# Boom vehicle for stripping ship hulls in dry dock

**Who and why**
- We strip paint from docked ships with high-pressure water. Scaffolding costs days, and men on lances get hurt.
- We need a self-propelled boom vehicle that one operator runs from the dock floor. Our own crews build it, move it between yards and repair it.

**Work**
- Working height 32 m
- Stripped band at least 1.1 m wide in one pass, on flat sides and bilges
- Works while creeping along the hull, with nothing to set up at each stop
- Closes in on the hull without turning round
- Travels at 2 km/h or more
- Holding moment at least 15 % above tipping moment wherever the boom may go
- Carries its own power for an 8 h shift
- Jets stop when the head leaves the hull or a stop button is pressed
- Collects water and paint; holds at least 0.6 m³ of waste, which a fork lift takes out

**Limits**
- Travelling size: 2.55 m wide (road rules), 19 m long, 3.5 m high
- Mass 23 t
- Outdoors, wet, salt and grit; level concrete floor

**Must fit**
- Our quay pump: 3000 bar, 55 l/min, by hose
- 24 V electrics

**Making and cost**
- 12 vehicles a year
- Parts and labour: at most €480,000 each
- Made by a steel fabricator with a machine shop. Its cutting bed takes 2.5 x 1.25 m, and its tube comes in 6 m lengths. No tooling that 12 a year can't pay for.

## Design

## What 32 m asks of the boom

The boom rises to 75° from a foot pin 2.58 m up. Wrist and arm add 2.07 m upward, and the jets sweep 0.33 m above the head's centre. Foot pin to wrist pin must then measure (32 − 2.58 − 2.07 − 0.33) / sin 75° = 28.0 m. I take 28.2 m.

| Way to get 28.2 m | Travelling length | Result |
|---|---|---|
| One sliding stage, 12 m stroke | 21 m | too long |
| Two 14.1 m arms with an elbow | 19.0 m | no margin; the elbow swings out over the dock |
| Two sliding stages, 8 m each | 17.1 m | chosen |
| Three stages, 6 m each | 15 m | a further section and rope set, not needed |

The boom lies between two housings. With it level, the highest hard part is a line-carrying tube at 3.17 m.

## Standing up without legs

Outriggers would have to be lifted for every move, so weight must hold the vehicle. Four slabs in the chassis give 1.0 t (0.04 x 0.78 x 1.0 m each), and two in the turret 3.3 t. Chassis slabs of 200 would hold more, but at 22.7 + 3.9 = 26.6 t the vehicle would be 3.6 t too heavy.

Level and fully drawn out it would still tip. A two-channel load moment limiter therefore ties stroke to slope: 0.5 m a stage up to 10°, 1.5 m at 20°, 2.5 m at 30°, 4 m at 40°, 6.5 m at 50° and the full 8 m from 55°. With 3.5 t more ballast each stage could go about 1.5 m further up to 50°: 35 kN x 1.26 m = 44 kN m of holding moment, against 1.3 x 28 kN x 1.5 m / tan 50° = 46 kN m. Fully drawn out at 55°, the boom pulls on its foot with about 348 kN m, no more than the 355 kN m at 50° and 6.5 m. One channel reads boom angle and cylinder stroke. The other reads stroke and slope at a length reel.

## Boom sections and their drive

The boxes measure 280 x 380 x 10, 230 x 310 x 10 and 180 x 240 x 6. High-strength steel would be lighter. The estimated peak is about 200 MPa, so S355 at 355 MPa yield serves, and the cost aim decides for it; fatigue at the welds has still to be worked out. The sections slide on shimmed pads: acetal above and below, bronze at the sides.

One cylinder moves the middle section, and ropes move the inner one equally far. A second cylinder would hang roughly another 0.6 t on the boom and need moving oil lines.

The rod decides the cylinder. It is 110 across with a 15 wall, so I = 5.18e6 mm⁴. Over 8.7 m, held at the flange (K = 0.7), it buckles at π²EI/(KL)² = 290 kN, but at 142 kN if the flange gives no fixity (K = 1). At 150 bar the 125 bore would push with 184 kN. The relief valve is therefore set to 70 bar: 86 kN, still above the 58 kN needed.

## Does each axis have enough?

Masses beyond the wrist and friction values are estimates; steering is reckoned with the wheels free to roll. Slew has yet to be reckoned with wind, and wrist pitch, with a tenth in hand, with weighed masses.

| Axis | Needed | Given |
|---|---|---|
| Wheels, each | 8 % of 223 kN x 0.34 m / 4 = 1.5 kN m | 5 kN m |
| Steering, an axle | 2 x 0.7 x 108 kN x 0.1 m = 15 kN m | 18 kN m |
| Slew | 1.4 kN x 16.7 m = 23 kN m | 30 kN m |
| Boom lift | about 355 kN m | 611 kN x 0.907 m = 554 kN m |
| Telescope | 28 kN weight at 50° + about 30 kN friction | 86 kN |
| Wrist pitch | about 7 + 1.4 kN x 2.07 m = 10 kN m | 11 kN m |
| Wrist roll | under 2 kN m | 4 kN m |
| Pressing arm | about 4.7 + 1.4 kN x 1.53 m = 6.8 kN m | 8 kN m |

The 0.907 m is the shortest lever of the lifting cylinder, at 75°. Holding valves brake the cylinders, a self-locking worm holds the roll, and wheels and slew have brakes.

Both axles steer. Turned the same way, they carry the vehicle toward the hull without turning it. The track arms stand at 20°, a compromise between this and a tight turn.

## A head that finds the hull by itself

A single bar for a 1.1 m band would need a wide round head that bridges a bilge badly. Two bars, each sweeping 660, stand 620 apart and clear 1280. Toothed belts keep them square to each other, so they can overlap by 40 without touching.

Twelve 0.4 mm jets at 775 m/s pass 49 l/min (flow factor 0.7) and push back with 0.82 kg/s x 775 = 635 N. The arm presses with 1400 N, jets included.

Driven tilt axes would need sensors and valves in the spray. Instead the fork rolls and the head tilts freely, and eight ball castors set the head to the plate. The nozzle faces then stand 26.5 off a flat hull. Two sensors must both see steel, or a spring-returned valve dumps the water. The stop buttons release the same valve.

## Pieces, materials and processes

Twelve a year pays for no dies or castings, so nearly everything made in-house is cut, sawn, folded, turned and welded.

| Family | Material | Process | What it asks of the shape |
|---|---|---|---|
| Chassis and turret plates | S355 | flame cut, welded | deck, floor and cheeks in two pieces for the bed |
| Turret ballast | S235 | sawn | plain blocks |
| Boom sections | S355 box tube | sawn, butt welded | two lengths of 5.4 to 5.6 m; welds ground flush for the pads |
| Turret housings, chassis doors | DC01, mostly 3 mm | laser cut, folded | flat or simply bent |
| Boom, wrist and steering-linkage pins; bushes | 42CrMo4, chromed; phosphor bronze | turned | grease reaches the main bushes |
| Head | mostly stainless 316 | laser cut, rolled, TIG welded | flat plates, round ends |
| Spindles, nozzle bars | stainless 420 | turned or sawn, drilled, hardened | straight bores |

Bought: wheel and slew drives, slewing ring, 96 kW diesel, 125 l/min pump, valves, all cylinders but the lifting one, worm drive, swivels, nozzles, blower and waste pump.

## Lines out to the tip

Two energy chains of 250 bend radius carry oil, water and cable past the sliding sections. Suction runs through three telescoping pipes of 120, 110 and 100. Hoses and cables drop through the slewing ring; the suction hose goes round it in a loop. Three driver boards on a CAN line switch the valves, which saves a wire per coil along the boom.

## Building and servicing

1. Weld the chassis with its ballast; fit knuckles, steering and wheels.
2. Bolt on ring and turret, then power pack and tanks.
3. Nest the boom sections with cylinder and ropes; crane the boom in and pin it.
4. Add wrist, arm and the bench-built head.
5. Hang the recovery cabinet, lay the lines, fill and test.

Hand holes open on the rear pads and rope ends. Seven holes in the turret floor, at most 58° apart, let a key reach all 36 outer ring screws within ±30° of slew. The waste bag leaves on a tray with fork pockets.

## Check against the brief

| Target | Verdict |
|---|---|
| 32 m height | met: 32.3 m |
| 1.1 m band | flat sides met: 1.27 m, though close to full height the oval turns level and passes must run up and down; bilges to be tested, as at 2 m radius the outermost jets stand about 130 mm off, not 26.5: if they strip too little there, a head that bends between its bars has to be designed |
| Creeping work, no set-up | met: it stands on its driven wheels alone |
| Closing in without turning | met: turned alike, the wheels reach 31.5° and 45°, with some tyre scrub |
| 2 km/h | not shown: 2.2 km/h is 17 wheel turns a minute, so each drive may take 1.8 l a turn of the 125 l/min; the maker must confirm it |
| 15 % against tipping | to be tested; estimate 30 % with hoses, but the sum for the worst slew and wind must come first |
| 8 h of power | met: about 218 l above the mouth of the suction pipe, at 25 l/h, is 8.7 h at full load |
| Jets stop | to be tested |
| Collecting water and paint | **missed** when the head works below the boom and slurry must be lifted: the blower's 80 mbar holds up 0.8 m of water, and the arm is 2.07 m long. A stronger vacuum, and cabinet walls to bear it, have to be worked out. Elsewhere to be tested |
| 0.6 m³ of waste | met: 0.75 m³ to the brim |
| 2.55 x 19 x 3.5 m | met: 2.50 x 17.1 x 3.17 m over the hard parts; lines beside the cabinet bow out about 25 mm more |
| 23 t | not shown: about 22.7 t with an empty bag, to be weighed. A full one makes it about 23.5 t; if the buyer's limit holds then too, 0.5 t must come off. The pieces weigh 21.9 t; fuel adds about 0.2 t, oil 0.25 t, lines and energy chains 0.35 t. It is paid for in outreach |
| Pump 3000 bar, 55 l/min | flow met: 49 l/min; pressure open until fatigue is reckoned where the nozzle bars' bores cross |
| 24 V | met: boards and dump valve take at most 3 x 7 + 1.2 = 22 A of 55 A |
| €480,000 | not costed; S355 tube, bought drives and no dies serve it. Parts and labour must be priced before release |
| Wet, salt and grit | open: the head is mostly stainless, but paint and seals elsewhere must be specified |
| One operator on the dock floor | by radio console; to be tested at full height |

Weak spots, all still open:
- Low down, reach is short: 13.2 m from foot to wrist pin at 10°. The yards must say whether that will do.
- In 20 plate, and under a vehicle of 25.5 t, the axle beam's worst seam would see about 320 MPa on three wheels at full outreach. Flanges and webs of 30 make the beam 1.31 times as strong, webs of 40 tie it to the outer slabs, and the wheels carry at least a tenth less: 320 x 0.9 / 1.31 = 220 MPa, under two thirds of yield. The pressing cylinder's lugs would see about 320 MPa overhead in 12 plate on a 6 wall. At 20 on 8 it is 320 x 12 / 20 = 192 MPa in the lugs and 320 x (6 / 8)² = 180 MPa in the wall. These are estimates, so both places need strain gauges.
- On bilges under about 8 m radius the oval must lie round the curve. Laid along it, the head can rock onto a waist castor; the sensor on the other side then loses the plate and dumps the water. Castors and sensors need a new layout.

Open points, not yet in the model that follows:
- The stronger vacuum and its cabinet walls hold up the release; both hang on the suction test.
- The new layout of castors and sensors and, if the bilge test calls for it, the bending head.

design.py (build123d, millimetres) builds the pieces and their assembly, and ends with product, the parts list, where each made piece names the folder of its shop programs. Its other words: bodies: what moves as one, the first standing still; joins: how the copies of a body hold; joints: a tree, each at 0 in the pose drawn; flexible: thin and springy; stops: copies that meet at the end of a range; loops: pins that close a linkage; couples: gears, screws, belts and cables; rolls: how it runs on the floor; cables: drawn only; order: each copy with the way it comes from, and how far; show: about six seconds of the product at work; along: threaded on before the wire is fixed; in_place: wound, tied or threaded where it sits; yearly: how many are made in a year; spec: the ratings, loads, sizes and flows of such a product; turn: leaves its place by turning; aside: pushed off its place meanwhile; drives: what moves each axis; tools: tool points with their payload. Part 1 of 16:

FILE: design.py
"""Dry-dock hull water-jetting boom vehicle, 32 m version. The rear is +x; the hull is on the far side, +y."""

from math import acos, atan2, cos, degrees, pi, radians, sin, tan

from build123d import *


SLEW = 17
LUFF = 10
PITCH = -1
ROLL = 11
FORK_ROLL = 36
HEAD_TILT = -52  # at 0 the head lies in the plane of the fork, and faces the way that the arm presses

# ==== Chassis
WIDTH = 2500
AXLE_X = 1260
KINGPIN_Y = 950
WHEEL_D, WHEEL_W = 680, 360
RIM_D, RIM_T = 580, 20
TYRE_IN = WIDTH / 2 - WHEEL_W - KINGPIN_Y  # inner face of the tyre, from the kingpin
BODY_X, BODY_Y, BODY_WALL = 1000, 700, 20
BELLY_Z, FLOOR_Z, CEILING_Z, DECK_Z = 220, 280, 1060, 1100
BEAM_Z, BEAM_W, BEAM_Y = 880, 260, 1080
KNUCKLE_Z = 760
LEVER_R, LEVER_Z = 230, 1198
ACKERMANN = 20  # the track arms point at the middle of the other axle
INNER_LOCK, OUTER_LOCK = 45, 31.5
STEER_ANCHOR_Y = -130
STEER_Z, TRACK_Z = LEVER_Z - 34.5, LEVER_Z + 66.5  # axes of cylinder and track rod

# ==== Slewing ring
RING_Z, RING_BOLT_CIRCLE = 1200, 1000
MODULE, RING_TEETH, PINION_TEETH = 10, 110, 17
PINION_R, PINION_ANGLE = MODULE * (RING_TEETH + PINION_TEETH) / 2, 227

# ==== Turret
TURRET_Z, BAY_Z, NOSE_Z, ROOF_Z = 1380, 1400, 2045, 2490
NOSE_X, CREASE_X, BROW_X, TAIL_X = -1385, -960, -625, 1660
CHEEK_Y, NOSE_Y, SIDE_Y = 265, 890, 1090
CHEEK_T, SKIN = 30, 3
SEAMS_X = (-555, 460, 1470)
SPLICE_X = 520  # long plates are cut in two and butt welded
FOOT_X, FOOT_Z = 1600, 2580
LUFF_BASE = (720, 1485)
LOCK_D, LOCK_DEPTH, LOCK_PIN_X, LOCK_BOSS_X = 8, 18, -28, 47.5  # two screws lock each keeper to its pin and to its boss

# ==== Boom: x from the foot pin, negative toward the tip
BOOM_Z = 160  # middle of the sections above the foot pin
BASE_W, BASE_H, BASE_T, BASE_REAR, BASE_FRONT = 280, 380, 10, -250, -11370
MID_W, MID_H, MID_T, MID_REAR, MID_FRONT = 230, 310, 10, -750, -11650
FLY_W, FLY_H, FLY_T, FLY_REAR, FLY_FRONT = 180, 240, 6, -1200, -12080
STAGE_STROKE = 8000
OUTREACH = {-10: 500, 10: 500, 20: 1500, 30: 2500, 40: 4000, 50: 6500, 55: STAGE_STROKE}  # slope of the boom: the stroke that is allowed
RAM_Z, SHEAVE_X = 170, -9540
ROPE_TAKE_UP = 200  # 0.7% of an extending and a retracting rope together
CHAIN_R, CHAINS_Y, CHAINS_Z = 250, (228, 370), (-2, 44)  # bend and lower runs of the two energy chains
CHAINS_X, BIGHTS_X, PUSH_X = (-10190, -11400), (-6050, -7140), (MID_FRONT + 200, -11800)  # their fixed ends, bends and drivers
LUFF_TOP = (-3350, -125)
PIPE_Y, PIPE_Z = -405, 460
CLAMPS_X = [-1770 - 2000 * k for k in range(5)] + [-11190]
BOOM_REACH, WRIST_Z = 12230, 70

# ==== Wrist and arm
PITCH_BASE, PITCH_CRANK = (655, -225), (-70, -180)
WRIST_FLANGE_X, ROLL_FLANGE_X = -270, -430
PRESS_X, PRESS_LUG_X, PRESS_Z = -110, -560, 200
ARM_W = 100
ARM_PATH = [(-800, 0), (-800, -510), (-1230, -940), (-1530, -940)]
KNEE_MITRE, ARM_MITRE = 45, 22.5
MITRE_VENT_D = 10
MITRE_PLATE_T = 8  # a plate in each loaded mitre keeps the tubes square; they are bevelled, welded right through to it and dressed flush
STEM_X = -1640
FORK_W, FORK_H = 60, 120
TILT_Y, FORK_BAR_Y, FORK_BAR_X, FORK_END_X, FORK_SPLAY = 210, -845, 290, 590, 24
FORK_KNEE_Y = FORK_BAR_Y + (FORK_END_X - FORK_BAR_X) / tan(radians(FORK_SPLAY))
FORK_PATH = [(FORK_END_X, TILT_Y + 60), (FORK_END_X, FORK_KNEE_Y), (FORK_BAR_X, FORK_BAR_Y), (-FORK_BAR_X, FORK_BAR_Y)]

# ==== Head: z away from the hull, y along the oval
HEAD_SKEW = 10
TRUNNION_Z = 64  # the tilt axis runs through the centre of mass of the head
SPINDLE_Y, SHROUD_R = 310, 440
BRUSH_Z, BACK_Z, DRIVE_Z = -125, 60, 250
MOTOR_X = -140
SWATH = 660  # of each nozzle bar: the two circles overlap by 40, and toothed belts keep the bars square to each other
TILT_LIMIT = 60
TILT_GAP = 4  # beside a leg of the fork: the flange of a bush and 1 of play

# ==== Standards
PITCHES = {3: 0.5, 4: 0.7, 6: 1, 8: 1.25, 10: 1.5, 12: 1.75, 14: 1.5, 16: 2, 18: 1.5, 20: 2.5}  # ISO 261; M14 and M18 are fine
CAP_HEADS = {3: (5.5, 2.5), 4: (7, 3), 6: (10, 5), 8: (13, 6), 10: (16, 8), 12: (18, 10), 16: (24, 14), 20: (30, 17)}  # ISO 4762: head, key
HEX_HEADS = {8: (13, 5.3), 10: (16, 6.4), 12: (18, 7.5), 16: (24, 10), 20: (30, 12.5)}  # ISO 4017: across flats, height
NUTS = {10: (16, 8.4), 16: (24, 14.8)}  # ISO 4032: across flats, height
GREASE_D = 10  # thread of the DIN 71412 nipples

# ==== Ways to lay a piece: where its own z points
REAR, FRONT, FAR, NEAR, DOWN = Rot(0, 90, 0), Rot(0, -90, 0), Rot(-90, 0, 0), Rot(90, 0, 0), Rot(180, 0, 0)
CROSS = Plane.YZ.location  # own x and y along y and z
STANDING = (Align.CENTER, Align.CENTER, Align.MIN)
HANGING = (Align.CENTER, Align.CENTER, Align.MAX)

# ==== Frames of the links
ENDS = [Rot(0, 0, 0), Rot(0, 0, 180)]
POSTS = [end * Pos(-AXLE_X, y) for end in ENDS for y in (-KINGPIN_Y, KINGPIN_Y)]
CORNERS = [post * Rot(0, 0, turn) for post, turn in zip(POSTS, (180, 0, 180, 0))]  # own y outward
HUBS = [corner * Pos(0, TYRE_IN, WHEEL_D / 2) * FAR for corner in CORNERS]
TURRET = Rot(0, 0, -SLEW)
BOOM = TURRET * Pos(FOOT_X, 0, FOOT_Z) * Rot(0, LUFF, 0)
TIP = BOOM * Pos(-BOOM_REACH, 0, WRIST_Z)
WRIST = TIP * Rot(0, PITCH, 0)
ARM = WRIST * Pos(ROLL_FLANGE_X, 0, 0) * Rot(ROLL, 0, 0)
FORK = ARM * Pos(STEM_X, 0, 0) * Rot(0, -FORK_ROLL, 0)
TILT = FORK * Pos(0, TILT_Y, 0) * Rot(180 + HEAD_TILT, 0, 0)
HEAD = TILT * Rot(0, 0, -HEAD_SKEW) * Pos(0, 0, -TRUNNION_Z)
SPINDLES = [HEAD * Pos(0, y) for y in (SPINDLE_Y, -SPINDLE_Y)]


def polar(radius, angle, x=0, y=0):
    return (x + radius * cos(radians(angle)), y + radius * sin(radians(angle)))


def bolt_circle(diameter, count, start=0, x=0, y=0):
    return [polar(diameter / 2, start + 360 * k / count, x, y) for k in range(count)]


def grid(pitch_x, pitch_y, x=0, y=0, columns=2, rows=2):
    return [(x + pitch_x * (i - (columns - 1) / 2), y + pitch_y * (j - (rows - 1) / 2)) for i in range(columns) for j in range(rows)]


def rect(x0, x1, y0, y1, radius=0):
    return [(x0, y0, radius), (x1, y0, radius), (x1, y1, radius), (x0, y1, radius)]


def on(places, points, z=0, turn=Rot(0, 0, 0)):
    """A place at each point of a pattern, at height z, in each of the given places."""
    return [place * Pos(x, y, z) * turn for place in places for x, y in points]


def opposite(place, depth=0):
    """The same place on the other side of y = 0, for a piece that is depth thick along its own z."""
    plane = Plane(place)
    o, x, z = plane.origin, plane.x_dir, plane.z_dir
    return Plane((o.X, -o.Y, o.Z), (x.X, -x.Y, x.Z), (-z.X, z.Y, -z.Z)).location * Pos(0, 0, -depth)


def pair(frame, place, depth=0):
    return [frame * place, frame * opposite(place, depth)]


def inward(frame, x, y, z):
    """Two places at -y and +y whose own z point at each other."""
    return [frame * Pos(x, -y, z) * FAR, frame * Pos(x, y, z) * NEAR]


def strut(a, b, pin):
    """The two ends of a strut from place a to place b: own z from a toward b, own y along the z of pin."""
    along = (b.position - a.position).normalized()
    return [Plane(end.position, Plane(pin).z_dir.cross(along), along).location for end in (a, b)]


def leg(a, b, start=0, end=0):
    """Place and length of a tube that runs from point a to point b in the xy plane, and stays short of them by start and end."""
    return strut(Pos(*a), Pos(*b), Pos())[0] * Pos(0, 0, start), (Vector(b) - Vector(a)).length - start - end


def mitre_plate(width, height, wall, mitre):
    """Outline of the plate in a mitre of two box tubes, flush with them, and what it takes off the length of each."""
    slant = 1 / cos(radians(mitre))
    return rect(-slant * width / 2, slant * width / 2, -height / 2, height / 2, 2 * wall), slant * MITRE_PLATE_T / 2


def outline(points):
    """The face inside the corners (x, y), or (x, y, radius) where a corner is rounded."""
    corners = []
    for before, here, after in zip(points[-1:] + points[:-1], points, points[1:] + points[:1]):
        p, radius = Vector(here[:2]), here[2] if len(here) > 2 else 0
        u, v = (Vector(before[:2]) - p).normalized(), (Vector(after[:2]) - p).normalized()
        half = radians(u.get_angle(v)) / 2
        corners.append([p + u * radius / tan(half), p + (u + v).normalized() * (radius / sin(half) - radius), p + v * radius / tan(half)] if radius else [p])
    edges = []
    for corner, following in zip(corners, corners[1:] + corners[:1]):
        if len(corner) == 3:
            edges.append(Edge.make_three_point_arc(*corner))
        if (following[0] - corner[-1]).length > 1e-6:
            edges.append(Edge.make_line(corner[-1], following[0]))
    return Face(Wire(edges))


def folded(path, thickness, radius):
    """Corners of the section of a folded sheet: one face follows path, the metal lies to its left; radius is the inner one."""
    points = [Vector(p) for p in path]
    ways = [(b - a).normalized() for a, b in zip(points, points[1:])]
    face, back = [], []
    for p, u, v in zip(points, ways[:1] + ways, ways + ways[-1:]):
        turn = u.cross(v).Z
        q = p + Vector(-u.Y - v.Y, u.X + v.X) * thickness / (1 + u.dot(v))
        radii = (0, 0) if abs(turn) < 1e-9 else (radius + thickness, radius) if turn > 0 else (radius, radius + thickness)
        face.append((p.X, p.Y, radii[0]))
        back.append((q.X, q.Y, radii[1]))
    return face + back[::-1]


def steps(outside, inside=(), start=0, edge=0.5):
    """Half section of a round piece. outside and inside are (diameter, up to z) from start; both ends are chamfered by edge."""
    sides = []
    for rows, way in ((outside, -1), (inside or [(0, outside[-1][1])], 1)):
        side = [(d / 2, z) for (d, top), (_, bottom) in zip(rows, [(0, start), *rows]) for z in (bottom, top)]
        (r0, z0), (r1, z1) = side[0], side[-1]
        first = [(r0 + way * edge, z0), (r0, z0 + edge)] if r0 and edge else [side[0]]
        last = [(r1, z1 - edge), (r1 + way * edge, z1)] if r1 and edge else [side[-1]]
        sides.append(first + side[1:-1] + last)
    return sides[0] + sides[1][::-1]


def blind_thread(size, depth):
    """The room of a blind tapped hole below z = 0: thread, three pitches more of core hole, and the drill's point."""
    core, floor = (size - PITCHES[size]) / 2, depth + 3 * PITCHES[size]
    half = [(0, 0), (size / 2, 0), (size / 2, -depth), (core, -depth), (core, -floor), (0, -floor - core / tan(radians(59)))]
    return Solid.revolve(Plane.XZ * outline(half), 360, Axis.Z)


def spur_teeth(teeth, start=0, backlash=0.5):
    """Corners of an involute spur gear, 20 degrees, with a tooth at the angle start."""
    pitch_r = MODULE * teeth / 2
    base_r, root_r, tip_r = pitch_r * cos(radians(20)), pitch_r - 1.25 * MODULE, pitch_r + MODULE
    involute = lambda r: tan(acos(min(base_r / r, 1))) - acos(min(base_r / r, 1))
    radii = [root_r + (tip_r - root_r) * k / 4 for k in range(5)]
    flank = [(r, degrees((pi * MODULE / 2 - backlash) / 2 / pitch_r + involute(pitch_r) - involute(r))) for r in radii]
    return [polar(r, start + 360 * k / teeth + way * angle) for k in range(teeth) for way in (-1, 1) for r, angle in flank[::-way]]


# ---- Chassis frame
BELLY_PLATE_T = FLOOR_Z - BELLY_Z
BELLY_PLATE_OUTLINE = rect(-BODY_X, 0, -BODY_Y, BODY_Y)
BELLY_PLATE_DRAIN_D, BELLY_PLATE_DRAIN_HOLES = 80, [(-600, 560)]
BELLY_PLATE_VALVE_D, BELLY_PLATE_VALVE_DEPTH = 12, 24
BELLY_PLATE_VALVE_HOLES = on([Pos()], grid(120, 420, -800, -150), BELLY_PLATE_T)
BELLY_PLATE_NODE_D, BELLY_PLATE_NODE_DEPTH = 6, 12
BELLY_PLATE_NODE_HOLES = on([Pos()], grid(120, 300, -800, 300), BELLY_PLATE_T)
BELLY_PLATE_AT = [end * Pos(0, 0, BELLY_Z) for end in ENDS]
BALLAST_SLAB_W, BALLAST_SLAB_H = 40, CEILING_Z - FLOOR_Z
BALLAST_SLAB_L = 1000
BALLAST_SLAB_AT = [Pos(-500, y, (FLOOR_Z + CEILING_Z) / 2) * CROSS for y in (-220, 220, -500, 500)]
CHASSIS_SIDE_T = BODY_WALL
CHASSIS_SIDE_OUTLINE = rect(-BODY_X, BODY_X, 0, CEILING_Z - FLOOR_Z)
CHASSIS_SIDE_DOORWAY = rect(-800, 800, 100, 700, 40)
CHASSIS_SIDE_AT = [end * Pos(0, BODY_WALL - BODY_Y, FLOOR_Z) * NEAR for end in ENDS]
CHASSIS_END_T = BODY_WALL
CHASSIS_END_OUTLINE = rect(BODY_WALL - BODY_Y, BODY_Y - BODY_WALL, 0, CEILING_Z - FLOOR_Z)
CHASSIS_END_DOORWAY = rect(-470, 470, 100, 560, 40)
CHASSIS_END_HOSE_D, CHASSIS_END_HOSE_HOLES = 100, grid(1160, 0, 0, 520, rows=1)
CHASSIS_END_AT = [end * Pos(-BODY_X, 0, FLOOR_Z) * CROSS for end in ENDS]
SIDE_SILL_W, SIDE_SILL_H, SIDE_SILL_L = 15, 100, 2 * BODY_X + 30
SIDE_SILL_AT = [end * Pos(-SIDE_SILL_L / 2, -BODY_Y - SIDE_SILL_W / 2, BELLY_Z + SIDE_SILL_H / 2) * CROSS for end in ENDS]
END_SILL_W, END_SILL_H, END_SILL_L = SIDE_SILL_W, SIDE_SILL_H, 2 * BODY_Y
END_SILL_AT = [end * Pos(-BODY_X - END_SILL_W / 2, BODY_Y, BELLY_Z + END_SILL_H / 2) * NEAR for end in ENDS]
DECK_PLATE_T = DECK_Z - CEILING_Z
DECK_PLATE_OUTLINE = rect(-BODY_X, 0, -BODY_Y, BODY_Y)
DECK_PLATE_WAY_D, DECK_PLATE_WAY_HOLES = 400, [(0, 0)]
DECK_PLATE_HOSE_D, DECK_PLATE_HOSE_HOLES = 60, [(-820, -300)]
DECK_PLATE_AT = [end * Pos(0, 0, CEILING_Z) for end in ENDS]
NECK_X, NECK_Y = AXLE_X - BODY_X, 530
BEAM_FLANGE_T = 30
BEAM_FLANGE_OUTLINE = [(-BEAM_W / 2, -BEAM_Y, 10), (BEAM_W / 2, -BEAM_Y, 10), (BEAM_W / 2, -BODY_Y), (NECK_X, -NECK_Y), (NECK_X, NECK_Y),
    (BEAM_W / 2, BODY_Y), (BEAM_W / 2, BEAM_Y, 10), (-BEAM_W / 2, BEAM_Y, 10)]
BEAM_FLANGE_SLEEVE_D, BEAM_FLANGE_SLEEVE_HOLES = 170.2, grid(0, 2 * KINGPIN_Y, columns=1)
BEAM_FLANGE_AT = [end * Pos(-AXLE_X, 0, BEAM_Z) for end in ENDS]
BEAM_WEB_T = 30
BEAM_WEB_OUTLINE = rect(10 - BEAM_Y, BEAM_Y - 10, 0, DECK_Z - BEAM_Z - 2 * BEAM_FLANGE_T)
BEAM_WEB_NIPPLE_D, BEAM_WEB_NIPPLE_HOLES = 12, grid(2 * KINGPIN_Y, 0, 0, 80, rows=1)
BEAM_WEB_AT = [end * Pos(x - AXLE_X, 0, BEAM_Z + BEAM_FLANGE_T) * CROSS for end in ENDS for x in (90, -120)]
BEAM_END_T = 20
BEAM_END_OUTLINE = rect(-90, 90, 0, DECK_Z - BEAM_Z - 2 * BEAM_FLANGE_T)
BEAM_END_AT = [corner * Pos(0, BEAM_Y - KINGPIN_Y - 10, BEAM_Z + BEAM_FLANGE_T) * NEAR for corner in CORNERS]
WEBS_Y, WEB_SNIPE = 500, 12  # two lines of webs tie each axle beam to the outer ballast slabs; their cut corners clear the seams
NECK_WEB_T, NECK_WEB_L, NECK_WEB_H = 40, NECK_X - 120, DECK_Z - BEAM_Z - 2 * BEAM_FLANGE_T
NECK_WEB_OUTLINE = [(WEB_SNIPE, 0), (NECK_WEB_L - WEB_SNIPE, 0), (NECK_WEB_L, WEB_SNIPE), (NECK_WEB_L, NECK_WEB_H), (0, NECK_WEB_H), (0, WEB_SNIPE)]
NECK_WEB_AT = on(ENDS, grid(0, 2 * WEBS_Y, -BODY_X - NECK_WEB_L, NECK_WEB_T / 2, columns=1), BEAM_Z + BEAM_FLANGE_T, NEAR)
DECK_WEB_T, DECK_WEB_L, DECK_WEB_H = 40, BODY_X - BODY_WALL - BALLAST_SLAB_L / 2, 200
DECK_WEB_OUTLINE = [(0, -DECK_WEB_H), (DECK_WEB_L, -DECK_WEB_H), (DECK_WEB_L, -WEB_SNIPE), (DECK_WEB_L - WEB_SNIPE, 0), (WEB_SNIPE, 0), (0, -WEB_SNIPE)]
DECK_WEB_AT = on(ENDS, grid(0, 2 * WEBS_Y, BODY_WALL - BODY_X, DECK_WEB_T / 2, columns=1), CEILING_Z, NEAR)
KINGPIN_SLEEVE_PROFILE = steps([(170, 250)], [(130, 250)], edge=1)
KINGPIN_SLEEVE_GREASE_D, KINGPIN_SLEEVE_GREASE_DEPTH = GREASE_D, 22
KINGPIN_SLEEVE_GREASE_HOLES = [end * Pos(85, 0, 125) * REAR for end in ENDS]
KINGPIN_SLEEVE_AT = [post * Pos(0, 0, BEAM_Z - 15) for post in POSTS]
LASHING_EYE_T = 25
LASHING_EYE_OUTLINE = [(0, -70), (150, -60, 55), (150, 60, 55), (0, 70)]
LASHING_EYE_SHACKLE_D, LASHING_EYE_SHACKLE_HOLES = 70, [(90, 0)]
LASHING_EYE_AT = [corner * Pos(-LASHING_EYE_T / 2, BEAM_Y - KINGPIN_Y - 10, 985) * CROSS for corner in CORNERS]
STEERING_ANCHOR_PROFILE = steps([(110, 20), (70, 42), (49.9, 85), (47, 87.15), (49.9, 94)])
STEERING_ANCHOR_AT = [end * Pos(LEVER_R - AXLE_X, STEER_ANCHOR_Y, DECK_Z) for end in ENDS]
CABINET_X, CABINET_REAR, CABINET_Y, CABINET_T = 2170, 3270, 1050, 5
CABINET_Z, CABINET_KNEE, CABINET_HEEL, CABINET_TOP = 310, 2500, 600, 2160
CARRIER_Y, CARRIER_Z = 550, 805
LOWER_CARRIER_W, LOWER_CARRIER_H, LOWER_CARRIER_WALL = 100, 150, 8
LOWER_CARRIER_L = CABINET_X - 20 - BODY_X
LOWER_CARRIER_AT = [Pos(BODY_X, y, 620) * CROSS for y in (-CARRIER_Y, CARRIER_Y)]
UPPER_CARRIER_W, UPPER_CARRIER_H, UPPER_CARRIER_WALL = 100, 150, 8
UPPER_CARRIER_L = CABINET_X - 20 - AXLE_X - 120
UPPER_CARRIER_AT = [Pos(AXLE_X + 120, y, 990) * CROSS for y in (-CARRIER_Y, CARRIER_Y)]
CARRIER_PLATE_T, CARRIER_PLATE_H = 20, 660
CARRIER_PLATE_OUTLINE = rect(-120, 120, -CARRIER_PLATE_H / 2, CARRIER_PLATE_H / 2, 20)
CARRIER_PLATE_BOLT_D, CARRIER_PLATE_BOLT_HOLES = 17.5, grid(180, 280, rows=3)
CARRIER_PLATE_AT = [Pos(CABINET_X - 20, y, CARRIER_Z) * CROSS for y in (-CARRIER_Y, CARRIER_Y)]
KINGPIN_BUSH_PROFILE = steps([(170, 0), (130.1, 80)], [(110.1, 80)], start=-10, edge=1)
KINGPIN_BUSH_AT = [post * place for post in POSTS for place in (Pos(0, 0, BEAM_Z - 15), Pos(0, 0, DECK_Z + 15) * DOWN)]

# ---- Steering
KNUCKLE_PLATE_T = 50
KNUCKLE_PLATE_OUTLINE = rect(-170, 170, -200, 180, 30)
KNUCKLE_PLATE_SPIGOT_D, KNUCKLE_PLATE_SPIGOT_HOLES = 110.1, [(0, 0)]
KNUCKLE_PLATE_AT = [corner * Pos(0, 0, KNUCKLE_Z - KNUCKLE_PLATE_T) for corner in CORNERS]
UPRIGHT_H = KNUCKLE_Z - KNUCKLE_PLATE_T - WHEEL_D / 2
UPRIGHT_T = 60
UPRIGHT_OUTLINE = [(-170, -UPRIGHT_H), (170, -UPRIGHT_H), (170, 175, 165), (-170, 175, 165)]
UPRIGHT_MOTOR_D, UPRIGHT_MOTOR_HOLES = 232.2, [(0, 0)]
UPRIGHT_BOLT_D, UPRIGHT_BOLT_HOLES = 17.5, bolt_circle(270, 8, 22.5)
UPRIGHT_AT = [hub * Pos(0, 0, -20 - UPRIGHT_T) for hub in HUBS]
HUB_RING_PROFILE = steps([(232, UPRIGHT_T)], [(200.07, UPRIGHT_T)], edge=1)
KNUCKLE_RIB_T = 20
KNUCKLE_RIB_OUTLINE = [(0, 0), (-50, 0), (-50, -60), (-15, -260), (0, -260)]
KNUCKLE_RIB_AT = [corner * Pos(x, TYRE_IN - 20 - UPRIGHT_T, KNUCKLE_Z - KNUCKLE_PLATE_T) * CROSS for corner in CORNERS for x in (-145, 125)]
KINGPIN_PROFILE = steps([(109.92, 478)], start=-10, edge=1)
KINGPIN_BOLT_D, KINGPIN_BOLT_DEPTH = 20, 40
KINGPIN_BOLT_HOLES = [Pos(0, 0, 478)]
KINGPIN_SEAT_FLATS, KINGPIN_SEAT_FROM, KINGPIN_SEAT_TO = 94.9, 365.5, 478
KINGPIN_AT = [post * Pos(0, 0, KNUCKLE_Z) for post in POSTS]
KINGPIN_COLLAR_PROFILE = steps([(200, 95)], [(110, 95)], edge=1)
LEVER_HUB_PROFILE = steps([(170, 114)], [(94, 114)], edge=1)
LEVER_HUB_SEAT_FLATS, LEVER_HUB_SEAT_L = 95, 114
LEVER_HUB_AT = [post * Pos(0, 0, KNUCKLE_Z + KINGPIN_SEAT_FROM) for post in POSTS]
STEERING_LEVER_T = 40
STEERING_LEVER_OUTLINE = [(-112, -112, 110), (70, -112), (LEVER_R + 50, -162, 60), (LEVER_R + 50, 162, 60), (70, 112), (-112, 112, 110)]
STEERING_LEVER_HUB_D, STEERING_LEVER_HUB_HOLES = 170.2, [(0, 0)]
STEERING_LEVER_BOSS_D, STEERING_LEVER_BOSS_HOLES = 75.2, [polar(LEVER_R, angle) for angle in (ACKERMANN, -ACKERMANN)]
STEERING_LEVER_AT = [post * Pos(0, 0, LEVER_Z) for post in POSTS]
LEVER_BOSS_D = 75
LEVER_BOSS_PROFILE = steps([(LEVER_BOSS_D, STEERING_LEVER_T)], [(50, STEERING_LEVER_T)], edge=1)
LEVER_BOSS_AT = on(STEERING_LEVER_AT, STEERING_LEVER_BOSS_HOLES[:1]) + on(STEERING_LEVER_AT[1::2], STEERING_LEVER_BOSS_HOLES[1:])
STEER_EYE_D, STEER_EYE_W, STEER_PIN_D, CLEVIS_GAP = 90, 42, 50, 43  # the eye of the rod lies in a clevis
CLEVIS = Rot(0, 0, -ACKERMANN) * Pos(LEVER_R, 0)  # on the axis of the pin; own x away from the kingpin
CLEVISES = [post * CLEVIS for post in POSTS[0::2]]
CLEVIS_BOSS_L, JAW_BOSS_L = LEVER_Z + STEERING_LEVER_T - STEER_Z - CLEVIS_GAP / 2, 26
CLEVIS_BOSS_PROFILE = steps([(LEVER_BOSS_D, CLEVIS_BOSS_L)], [(STEER_PIN_D, CLEVIS_BOSS_L)], edge=1)
CLEVIS_BOSS_AT = on(CLEVISES, [(0, 0)], STEER_Z + CLEVIS_GAP / 2)
JAW_BOSS_PROFILE = steps([(LEVER_BOSS_D, JAW_BOSS_L)], [(STEER_PIN_D, JAW_BOSS_L)], edge=1)
JAW_BOSS_AT = on(CLEVIS_BOSS_AT, [(0, 0)], -CLEVIS_GAP - JAW_BOSS_L)
LEVER_JAW_T, LEVER_JAW_Z = 10, 1126  # between the bush of the kingpin and the rod of the cylinder
LEVER_JAW_OUTLINE = [(10, -105, 5), (LEVER_R + 58, -58, 55), (LEVER_R + 58, 58, 55), (10, 105, 5)]
LEVER_JAW_HUB_D, LEVER_JAW_HUB_HOLES = STEERING_LEVER_HUB_D, [(0, 0)]
LEVER_JAW_BOSS_D, LEVER_JAW_BOSS_HOLES = STEERING_LEVER_BOSS_D, [(LEVER_R, 0)]
LEVER_JAW_AT = on(CLEVISES, [(-LEVER_R, 0)], LEVER_JAW_Z)
STEERING_KEEPER_T, STEERING_KEEPER_OUTLINE = 6, rect(-80, 32, -30, 30, 12)
STEERING_KEEPER_SCREW_D, STEERING_KEEPER_SCREW_HOLES = 9, grid(64, 26, -32)  # two screws in the lever, two in the pin
STEERING_KEEPER_AT = on(CLEVISES, [(0, 0)], LEVER_Z + STEERING_LEVER_T)
STEERING_LEVER_LOCK_HOLES = on([CLEVIS], STEERING_KEEPER_SCREW_HOLES[:2], STEERING_LEVER_T)
KINGPIN_CAP_T = 12
KINGPIN_CAP_D = 170
KINGPIN_CAP_BORE = 22
KINGPIN_CAP_AT = [place * Pos(0, 0, 114) for place in LEVER_HUB_AT]
TRACK_X, TRACK_Y = polar(LEVER_R, ACKERMANN, -AXLE_X, -KINGPIN_Y)
TRACK_ROD_OD, TRACK_ROD_WALL = 50, 10
TRACK_ROD_L = -2 * TRACK_Y - 140
TRACK_ROD_AT = [end * Pos(TRACK_X, TRACK_Y + 70, TRACK_Z) * FAR for end in ENDS]
ROD_END_EYE_D, ROD_END_EYE_L, ROD_END_EYE_PLACES = 90, 52, [Pos(0, 0, -26)]
ROD_END_SHANK, ROD_END_SHANK_PLACES = (52, 70, 52), [(0, 35, -26)]
ROD_END_PIN_D, ROD_END_PIN_L, ROD_END_PIN_PLACES = 50, 52, [Pos(0, 0, -26)]
ROD_END_AT = [end * Pos(TRACK_X, y, TRACK_Z) * Rot(0, 0, turn) for end in ENDS for y, turn in ((TRACK_Y, 0), (-TRACK_Y, 180))]
STEER_STRUTS = [strut(end * Pos(LEVER_R - AXLE_X, STEER_ANCHOR_Y, STEER_Z), end * Pos(*polar(LEVER_R, -ACKERMANN, -AXLE_X, -KINGPIN_Y), STEER_Z),
    Pos()) for end in ENDS]
STEERING_BARREL_PROFILE = steps([(115, 476)], [(0, 74), (100, 434), (50.1, 476)], start=58, edge=2)
STEERING_BARREL_EYE_D, STEERING_BARREL_EYE_L, STEERING_BARREL_EYE_PLACES = STEER_EYE_D, STEER_EYE_W, [Pos(0, -STEER_EYE_W / 2) * FAR]
STEERING_BARREL_NECK, STEERING_BARREL_NECK_PLACES = (60, 42, 60), [(0, 0, 0)]
STEERING_BARREL_VALVE, STEERING_BARREL_VALVE_PLACES = (24, 30, 50), [(65.5, 0, 86)]
STEERING_BARREL_PIN_D, STEERING_BARREL_PIN_L, STEERING_BARREL_PIN_PLACES = STEER_PIN_D, STEER_EYE_W, STEERING_BARREL_EYE_PLACES
STEERING_ROD_PROFILE = steps([(99.9, -600), (50, -42)], start=-640)
STEERING_ROD_EYE_D, STEERING_ROD_EYE_L, STEERING_ROD_EYE_PLACES = STEER_EYE_D, STEER_EYE_W, STEERING_BARREL_EYE_PLACES
STEERING_ROD_NECK, STEERING_ROD_NECK_PLACES = (34, 34, 44), [(0, 0, -44)]
STEERING_ROD_PIN_D, STEERING_ROD_PIN_L, STEERING_ROD_PIN_PLACES = STEER_PIN_D, STEER_EYE_W, STEERING_BARREL_EYE_PLACES
EYE_GREASE_DEPTH = 21  # right through to the bearing of an eye
STEERING_BARREL_GREASE_HOLES, STEERING_ROD_GREASE_HOLES = [DOWN * Pos(0, 0, STEER_EYE_D / 2)], [Pos(0, 0, STEER_EYE_D / 2)]
ROD_END_GREASE_HOLES = [NEAR * Pos(0, 0, ROD_END_EYE_D / 2)]
STEERING_BARREL_AT = [ends[0] for ends in STEER_STRUTS]
STEERING_ROD_AT = [ends[1] for ends in STEER_STRUTS]
CIRCLIP_50_T = 2
CIRCLIP_50_D = 60
CIRCLIP_50_BORE = 47
CIRCLIP_50_GAP = rect(0, 50, -2, 2)
CIRCLIP_50_AT = on(STEERING_ANCHOR_AT, [(0, 0)], 85.05)
STEERING_PIN_OD, STEERING_PIN_L = STEER_PIN_D - 0.06, JAW_BOSS_L + CLEVIS_GAP + CLEVIS_BOSS_L
STEERING_PIN_PROFILE = steps([(STEERING_PIN_OD, STEERING_PIN_L)], edge=1)
STEERING_PIN_LOCK_HOLES = on([Pos()], STEERING_KEEPER_SCREW_HOLES[2:], STEERING_PIN_L)
STEERING_PIN_AT = JAW_BOSS_AT
TRACK_PIN_GRIP = 93
TRACK_PIN_PROFILE = steps([(60, 0), (49.95, TRACK_PIN_GRIP), (47, TRACK_PIN_GRIP + 2.15), (49.95, TRACK_PIN_GRIP + 7)], start=-6, edge=1)
TRACK_PIN_AT = on(ROD_END_AT[1::2] + ROD_END_AT[0::2], [(0, 0)], ROD_END_EYE_L / 2, DOWN)

# ---- Wheels
HUB_DRIVE_CASE_PROFILE = steps([(150, -130), (200, -20), (310, 5), (190, 200)], start=-240, edge=3)
HUB_DRIVE_CASE_BOLT_D, HUB_DRIVE_CASE_BOLT_DEPTH = 16, 25
HUB_DRIVE_CASE_BOLT_HOLES = on([Pos()], UPRIGHT_BOLT_HOLES, -20, DOWN)
HUB_DRIVE_OUTPUT_PROFILE = steps([(270, 190), (380, 220), (280.8, 290), (230, 305), (70, 312)], [(190.1, 200.1), (0, 312)], start=5.1, edge=2)
HUB_DRIVE_OUTPUT_BOLT_D, HUB_DRIVE_OUTPUT_BOLT_DEPTH = 20, 30
HUB_DRIVE_OUTPUT_BOLT_HOLES = on([Pos()], bolt_circle(335, 10), 220)
HUB_DRIVE_OUTPUT_COVER_SCREW_D, HUB_DRIVE_OUTPUT_COVER_SCREW_L, HUB_DRIVE_OUTPUT_COVER_SCREW_PLACES = 18, 8, on([Pos()], bolt_circle(180, 8), 305)
WHEEL_RIM_OD, WHEEL_RIM_WALL = RIM_D, RIM_T
WHEEL_RIM_L = WHEEL_W
WHEEL_DISC_T = 12
WHEEL_DISC_D = RIM_D - 2 * RIM_T - 0.2
WHEEL_DISC_BORE = 281.2
WHEEL_DISC_BOLT_D, WHEEL_DISC_BOLT_HOLES = 22, bolt_circle(335, 10)
WHEEL_DISC_AT = [hub * Pos(0, 0, 220) for hub in HUBS]
TYRE_PROFILE = [(RIM_D / 2 + 0.05, 0), (WHEEL_D / 2, 8, 25), (WHEEL_D / 2, WHEEL_W - 8, 25), (RIM_D / 2 + 0.05, WHEEL_W)]

# ---- Valve blocks and driver nodes
VALVE_BLOCK_FOOT, VALVE_BLOCK_FOOT_PLACES = (160, 460, 10), [(0, 0, 0)]
VALVE_BLOCK_BODY, VALVE_BLOCK_BODY_PLACES = (110, 360, 110), [(0, 0, 10)]
VALVE_BLOCK_COIL_D, VALVE_BLOCK_COIL_L, VALVE_BLOCK_COIL_PLACES = 38, 60, on([Pos()], grid(60, 85, rows=4), 120)
VALVE_BLOCK_BOLT_D, VALVE_BLOCK_BOLT_L, VALVE_BLOCK_BOLT_PLACES = 13.5, 10, grid(120, 420)
VALVE_BLOCK_AT = [Pos(-800, -150, FLOOR_Z)]
NODE_BOX_SHELL = rect(-80, 80, -140, 140, 8)
NODE_BOX_SHELL_FROM, NODE_BOX_SHELL_TO = 0, 70
NODE_BOX_FOOT, NODE_BOX_FOOT_PLACES = (140, 316, 4), [(0, 0, 0)]
NODE_BOX_ROOM = rect(-76, 76, -136, 136, 4)
NODE_BOX_ROOM_FROM, NODE_BOX_ROOM_TO = 4, 70
NODE_BOX_PILLAR_D, NODE_BOX_PILLAR_L, NODE_BOX_PILLAR_PLACES = 14, 66, on([Pos()], grid(142, 262), 4)
NODE_BOX_BOSS_D, NODE_BOX_BOSS_L, NODE_BOX_BOSS_PLACES = 7, 10, on([Pos()], grid(80, 130), 4)
NODE_BOX_LID_D, NODE_BOX_LID_DEPTH = 4, 14
NODE_BOX_LID_HOLES = on([Pos()], grid(142, 262), 70)
NODE_BOX_BOARD_D, NODE_BOX_BOARD_DEPTH = 3, 8
NODE_BOX_BOARD_HOLES = on([Pos()], grid(80, 130), 14)
NODE_BOX_BOLT_D, NODE_BOX_BOLT_L, NODE_BOX_BOLT_PLACES = 6.6, 4, grid(120, 300)
NODE_BOX_GLAND_D, NODE_BOX_GLAND_L, NODE_BOX_GLAND_PLACES = 22, 14, [Pos(x, -140, 40) * NEAR for x in (-32, 0, 32)]
NODE_BOX_CABLE_D, NODE_BOX_CABLE_L, NODE_BOX_CABLE_PLACES = 10, 20, [Pos(x, -134, 40) * NEAR for x in (-32, 32)]
NODE_BOX_LEAD_D, NODE_BOX_LEAD_L, NODE_BOX_LEAD_PLACES = 8, 20, [Pos(0, -134, 40) * NEAR]
DRIVER_BOARD_T = 1.6
DRIVER_BOARD_OUTLINE = rect(-45, 45, -70, 70)
DRIVER_BOARD_SCREW_D, DRIVER_BOARD_SCREW_HOLES = 3.2, grid(80, 130)
NODE_LID_T = 8
NODE_LID_OUTLINE = NODE_BOX_SHELL
NODE_LID_SCREW_D, NODE_LID_SCREW_HOLES = 4.5, grid(142, 262)
NODE_GASKET_T, NODE_GASKET_GROOVE = 2.5, 2
NODE_GASKET_OUTLINE, NODE_GASKET_OPENING = rect(-79, 79, -139, 139, 7), rect(-76.5, 76.5, -136.5, 136.5, 4.5)
NODES = [Pos(-800, 300, FLOOR_Z), TURRET * Pos(-760, -800, BAY_Z), ARM * Pos(-85, -200, 30) * NEAR]

# ---- Chassis doors
HINGE_POST_WEB, HINGE_POST_WEB_PLACES = (6, 25, 12), grid(0, 75, columns=1)
HINGE_POST_KNUCKLE_D, HINGE_POST_KNUCKLE_L, HINGE_POST_KNUCKLE_PLACES = 16, 25, [Pos(0, y, 12) * FAR for y in (-50, 25)]
HINGE_POST_PIN_D, HINGE_POST_PIN_L, HINGE_POST_PIN_PLACES = 8, 100, [Pos(0, -50, 12) * FAR]
HINGE_POST_STOP, HINGE_POST_STOP_PLACES = (3, 100, 3.8), [(-1.5, 0, 0)]
CHASSIS_HINGE_LEAF_LEAF, CHASSIS_HINGE_LEAF_LEAF_PLACES = (40, 49.8, 4), [(-24, 0, SKIN)]
CHASSIS_HINGE_LEAF_WEB, CHASSIS_HINGE_LEAF_WEB_PLACES = (10, 49.8, 6), [(-9, 0, 6)]
CHASSIS_HINGE_LEAF_KNUCKLE_D, CHASSIS_HINGE_LEAF_KNUCKLE_L, CHASSIS_HINGE_LEAF_KNUCKLE_PLACES = 16, 49.8, [Pos(0, -24.9, 12) * FAR]
CHASSIS_HINGE_LEAF_LUG, CHASSIS_HINGE_LEAF_LUG_PLACES = (11.2, 49.8, 4), [(5.6, 0, 12)]
CHASSIS_HINGE_LEAF_PIN_D, CHASSIS_HINGE_LEAF_PIN_L, CHASSIS_HINGE_LEAF_PIN_PLACES = 8.1, 50, [Pos(0, -25, 12) * FAR]
HOUSING_HINGE_LEAF_LEAF, HOUSING_HINGE_LEAF_LEAF_PLACES = (40, 49.8, 4), [(-24, 0, SKIN)]
HOUSING_HINGE_LEAF_WEB, HOUSING_HINGE_LEAF_WEB_PLACES = (10, 49.8, 6), [(-9, 0, 6)]
HOUSING_HINGE_LEAF_KNUCKLE_D, HOUSING_HINGE_LEAF_KNUCKLE_L, HOUSING_HINGE_LEAF_KNUCKLE_PLACES = 16, 49.8, [Pos(0, -24.9, 12) * FAR]
HOUSING_HINGE_LEAF_LUG, HOUSING_HINGE_LEAF_LUG_PLACES = (11.2, 49.8, 4), [(5.6, 0, 12)]
HOUSING_HINGE_LEAF_PIN_D, HOUSING_HINGE_LEAF_PIN_L, HOUSING_HINGE_LEAF_PIN_PLACES = 8.1, 50, [Pos(0, -25, 12) * FAR]
BOLT_THROW = 16
KEEPER_GAP = 10  # from the mouth of a latch to its keeper, whose edge meets the ramp of the bolt
PADDLE_LATCH_FLANGE = rect(-75, 75, -52.5, 52.5, 15)
PADDLE_LATCH_FLANGE_FROM, PADDLE_LATCH_FLANGE_TO = 0, 4
PADDLE_LATCH_CASE, PADDLE_LATCH_CASE_PLACES = (110, 55, 22), [(0, 0, -22)]
PADDLE_LATCH_DISH, PADDLE_LATCH_DISH_PLACES = (104, 49, 14), [(0, 0, -10)]
PADDLE_LATCH_PADDLE, PADDLE_LATCH_PADDLE_PLACES = (80, 43, 12), [(8, 0, -10)]
PADDLE_LATCH_LOCK_D, PADDLE_LATCH_LOCK_L, PADDLE_LATCH_LOCK_PLACES = 20, 4, [Pos(8, 0, 2)]
PADDLE_LATCH_SCREW_D, PADDLE_LATCH_SCREW_L, PADDLE_LATCH_SCREW_PLACES = 6.6, 4, grid(0, 87, columns=1)
PADDLE_LATCH_GUIDE, PADDLE_LATCH_GUIDE_PLACES = (30, 24.2, 6.2), [(40, 0, -18.1)]
PADDLE_LATCH_POCKET, PADDLE_LATCH_POCKET_PLACES = (BOLT_THROW + 6, 32.2, 6.2), [(14, 0, -18.1)]
PADDLE_LATCH_MOUTH = 55
PADDLE_LATCH_CUTOUT = [(-56, -28.5), (56, -28.5), (56, -13), (72, -13), (72, 13), (56, 13), (56, 28.5), (-56, 28.5)]
CHASSIS_LATCH_FLANGE = rect(-55, 55, -55, 55, 15)
CHASSIS_LATCH_FLANGE_FROM, CHASSIS_LATCH_FLANGE_TO = 0, 4
CHASSIS_LATCH_CASE, CHASSIS_LATCH_CASE_PLACES = (70, 60, 22), [(0, 0, -22)]
CHASSIS_LATCH_DISH, CHASSIS_LATCH_DISH_PLACES = (64, 54, 14), [(0, 0, -10)]
CHASSIS_LATCH_PADDLE, CHASSIS_LATCH_PADDLE_PLACES = (40, 48, 12), [(8, 0, -10)]
CHASSIS_LATCH_LOCK_D, CHASSIS_LATCH_LOCK_L, CHASSIS_LATCH_LOCK_PLACES = 20, 4, [Pos(8, 0, 2)]
CHASSIS_LATCH_SCREW_D, CHASSIS_LATCH_SCREW_L, CHASSIS_LATCH_SCREW_PLACES = 6.6, 4, grid(0, 92, columns=1)
CHASSIS_LATCH_GUIDE, CHASSIS_LATCH_GUIDE_PLACES = (30, 24.2, 6.2), [(20, 0, -18.1)]
CHASSIS_LATCH_POCKET, CHASSIS_LATCH_POCKET_PLACES = (BOLT_THROW + 6, 32.2, 6.2), [(-6, 0, -18.1)]
CHASSIS_LATCH_MOUTH = 35
CHASSIS_LATCH_CUTOUT = [(-36, -31), (36, -31), (36, -13), (52, -13), (52, 13), (36, 13), (36, 31), (-36, 31)]
LATCH_BOLT_SHANK, LATCH_BOLT_SHANK_PLACES = (BOLT_THROW + 30, 24, 6), [(-7, 0, -18)]
LATCH_BOLT_HEAD, LATCH_BOLT_HEAD_PLACES = (6, 32, 6), [(-33, 0, -18)]
LATCH_BOLT_RAMP_PLANE = NEAR
LATCH_BOLT_RAMP = [(8, -18), (BOLT_THROW, -18), (BOLT_THROW, -13)]
SIDE_FACES = [end * Pos(0, -BODY_Y, 690) * NEAR for end in ENDS]
END_FACES = [end * Pos(-BODY_X, 0, 610) * Rot(0, 0, -90) * NEAR for end in ENDS]
SIDE_LATCHES = on(SIDE_FACES, [(90, 235), (-90, 235)], SKIN, Rot(0, 0, 90))
END_LATCHES = on(END_FACES, [(-390, 20)], SKIN, Rot(0, 0, 180))
SIDE_HINGES = on([face * hand for face in SIDE_FACES for hand in ENDS], grid(0, 440, 854, columns=1))
END_HINGES = on(END_FACES, grid(0, 330, 490, columns=1))

SIDE_KEEPER_W, SIDE_KEEPER_H = 40, 8
SIDE_KEEPER_L = 20 - KEEPER_GAP
SIDE_KEEPER_AT = on(SIDE_LATCHES, [(CHASSIS_LATCH_MOUTH + KEEPER_GAP, 0)], -7, CROSS)
END_KEEPER_W, END_KEEPER_H = 40, 8
END_KEEPER_L = 45 - KEEPER_GAP
END_KEEPER_AT = on(END_LATCHES, [(CHASSIS_LATCH_MOUTH + KEEPER_GAP, 0)], -7, CROSS)
SIDE_DOOR_T = SKIN
SIDE_DOOR_OUTLINE = rect(3, 850, -350, 350, 8)
SIDE_DOOR_LATCH = [(90 - y, 235 + x) for x, y in CHASSIS_LATCH_CUTOUT]
SIDE_DOOR_NUT_D, SIDE_DOOR_NUT_HOLES = 9, grid(92, 0, 90, 235, rows=1)
SIDE_DOOR_AT = [face * hand for face in SIDE_FACES for hand in (Pos(), Pos(0, 0, SKIN) * Rot(0, 180, 0))]
RIVET_NUT_PROFILE = steps([(9, 0)], [(6, 0)], start=-14, edge=0)
RIVET_NUT_BORE_THREAD = (6, 0, -14)
END_DOOR_T = SKIN
END_DOOR_OUTLINE = rect(-486, 486, -255, 255, 8)
END_DOOR_LATCH = [(-390 - x, 20 - y) for x, y in CHASSIS_LATCH_CUTOUT]
END_DOOR_NUT_D, END_DOOR_NUT_HOLES = 9, grid(0, 92, -390, 20, columns=1)
DOOR_STRIP_W, DOOR_STRIP_H, DOOR_STRIP_L = 8, 20, 920
DOOR_STRIP_AT = on(END_FACES, [(-DOOR_STRIP_L / 2, -235)], SKIN + DOOR_STRIP_W / 2, REAR)
GROMMET_100X20_PROFILE = steps([(112, 0), (100, 20), (112, 23)], [(92, 23)], start=-3, edge=1)
GROMMET_100X20_AT = on(CHASSIS_END_AT, CHASSIS_END_HOSE_HOLES)
GROMMET_60X40_PROFILE = steps([(72, 0), (60, 40), (72, 43)], [(52, 43)], start=-3, edge=1)
GROMMET_60X40_AT = on(DECK_PLATE_AT, DECK_PLATE_HOSE_HOLES)

# ---- Slewing ring
RING_SEAT_T = RING_Z - DECK_Z
RING_SEAT_D = 1090
RING_SEAT_BORE = 925
RING_SEAT_BOLT_D, RING_SEAT_BOLT_DEPTH = 20, 42
RING_SEAT_BOLT_HOLES = on([Pos()], bolt_circle(RING_BOLT_CIRCLE, 36), RING_Z - DECK_Z)
RING_SEAT_AT = [Pos(0, 0, DECK_Z)]
SLEWING_RING_OUTER_PROFILE = steps([(1060, 105)], [(920, 40), (950, 70), (920, 105)], edge=0)
SLEWING_RING_OUTER_TEETH = spur_teeth(RING_TEETH, 180 / RING_TEETH)
SLEWING_RING_OUTER_TEETH_FROM, SLEWING_RING_OUTER_TEETH_TO = 5, 95
SLEWING_RING_OUTER_BORE_D, SLEWING_RING_OUTER_BORE_L, SLEWING_RING_OUTER_BORE_PLACES = 920, 105, [Pos()]
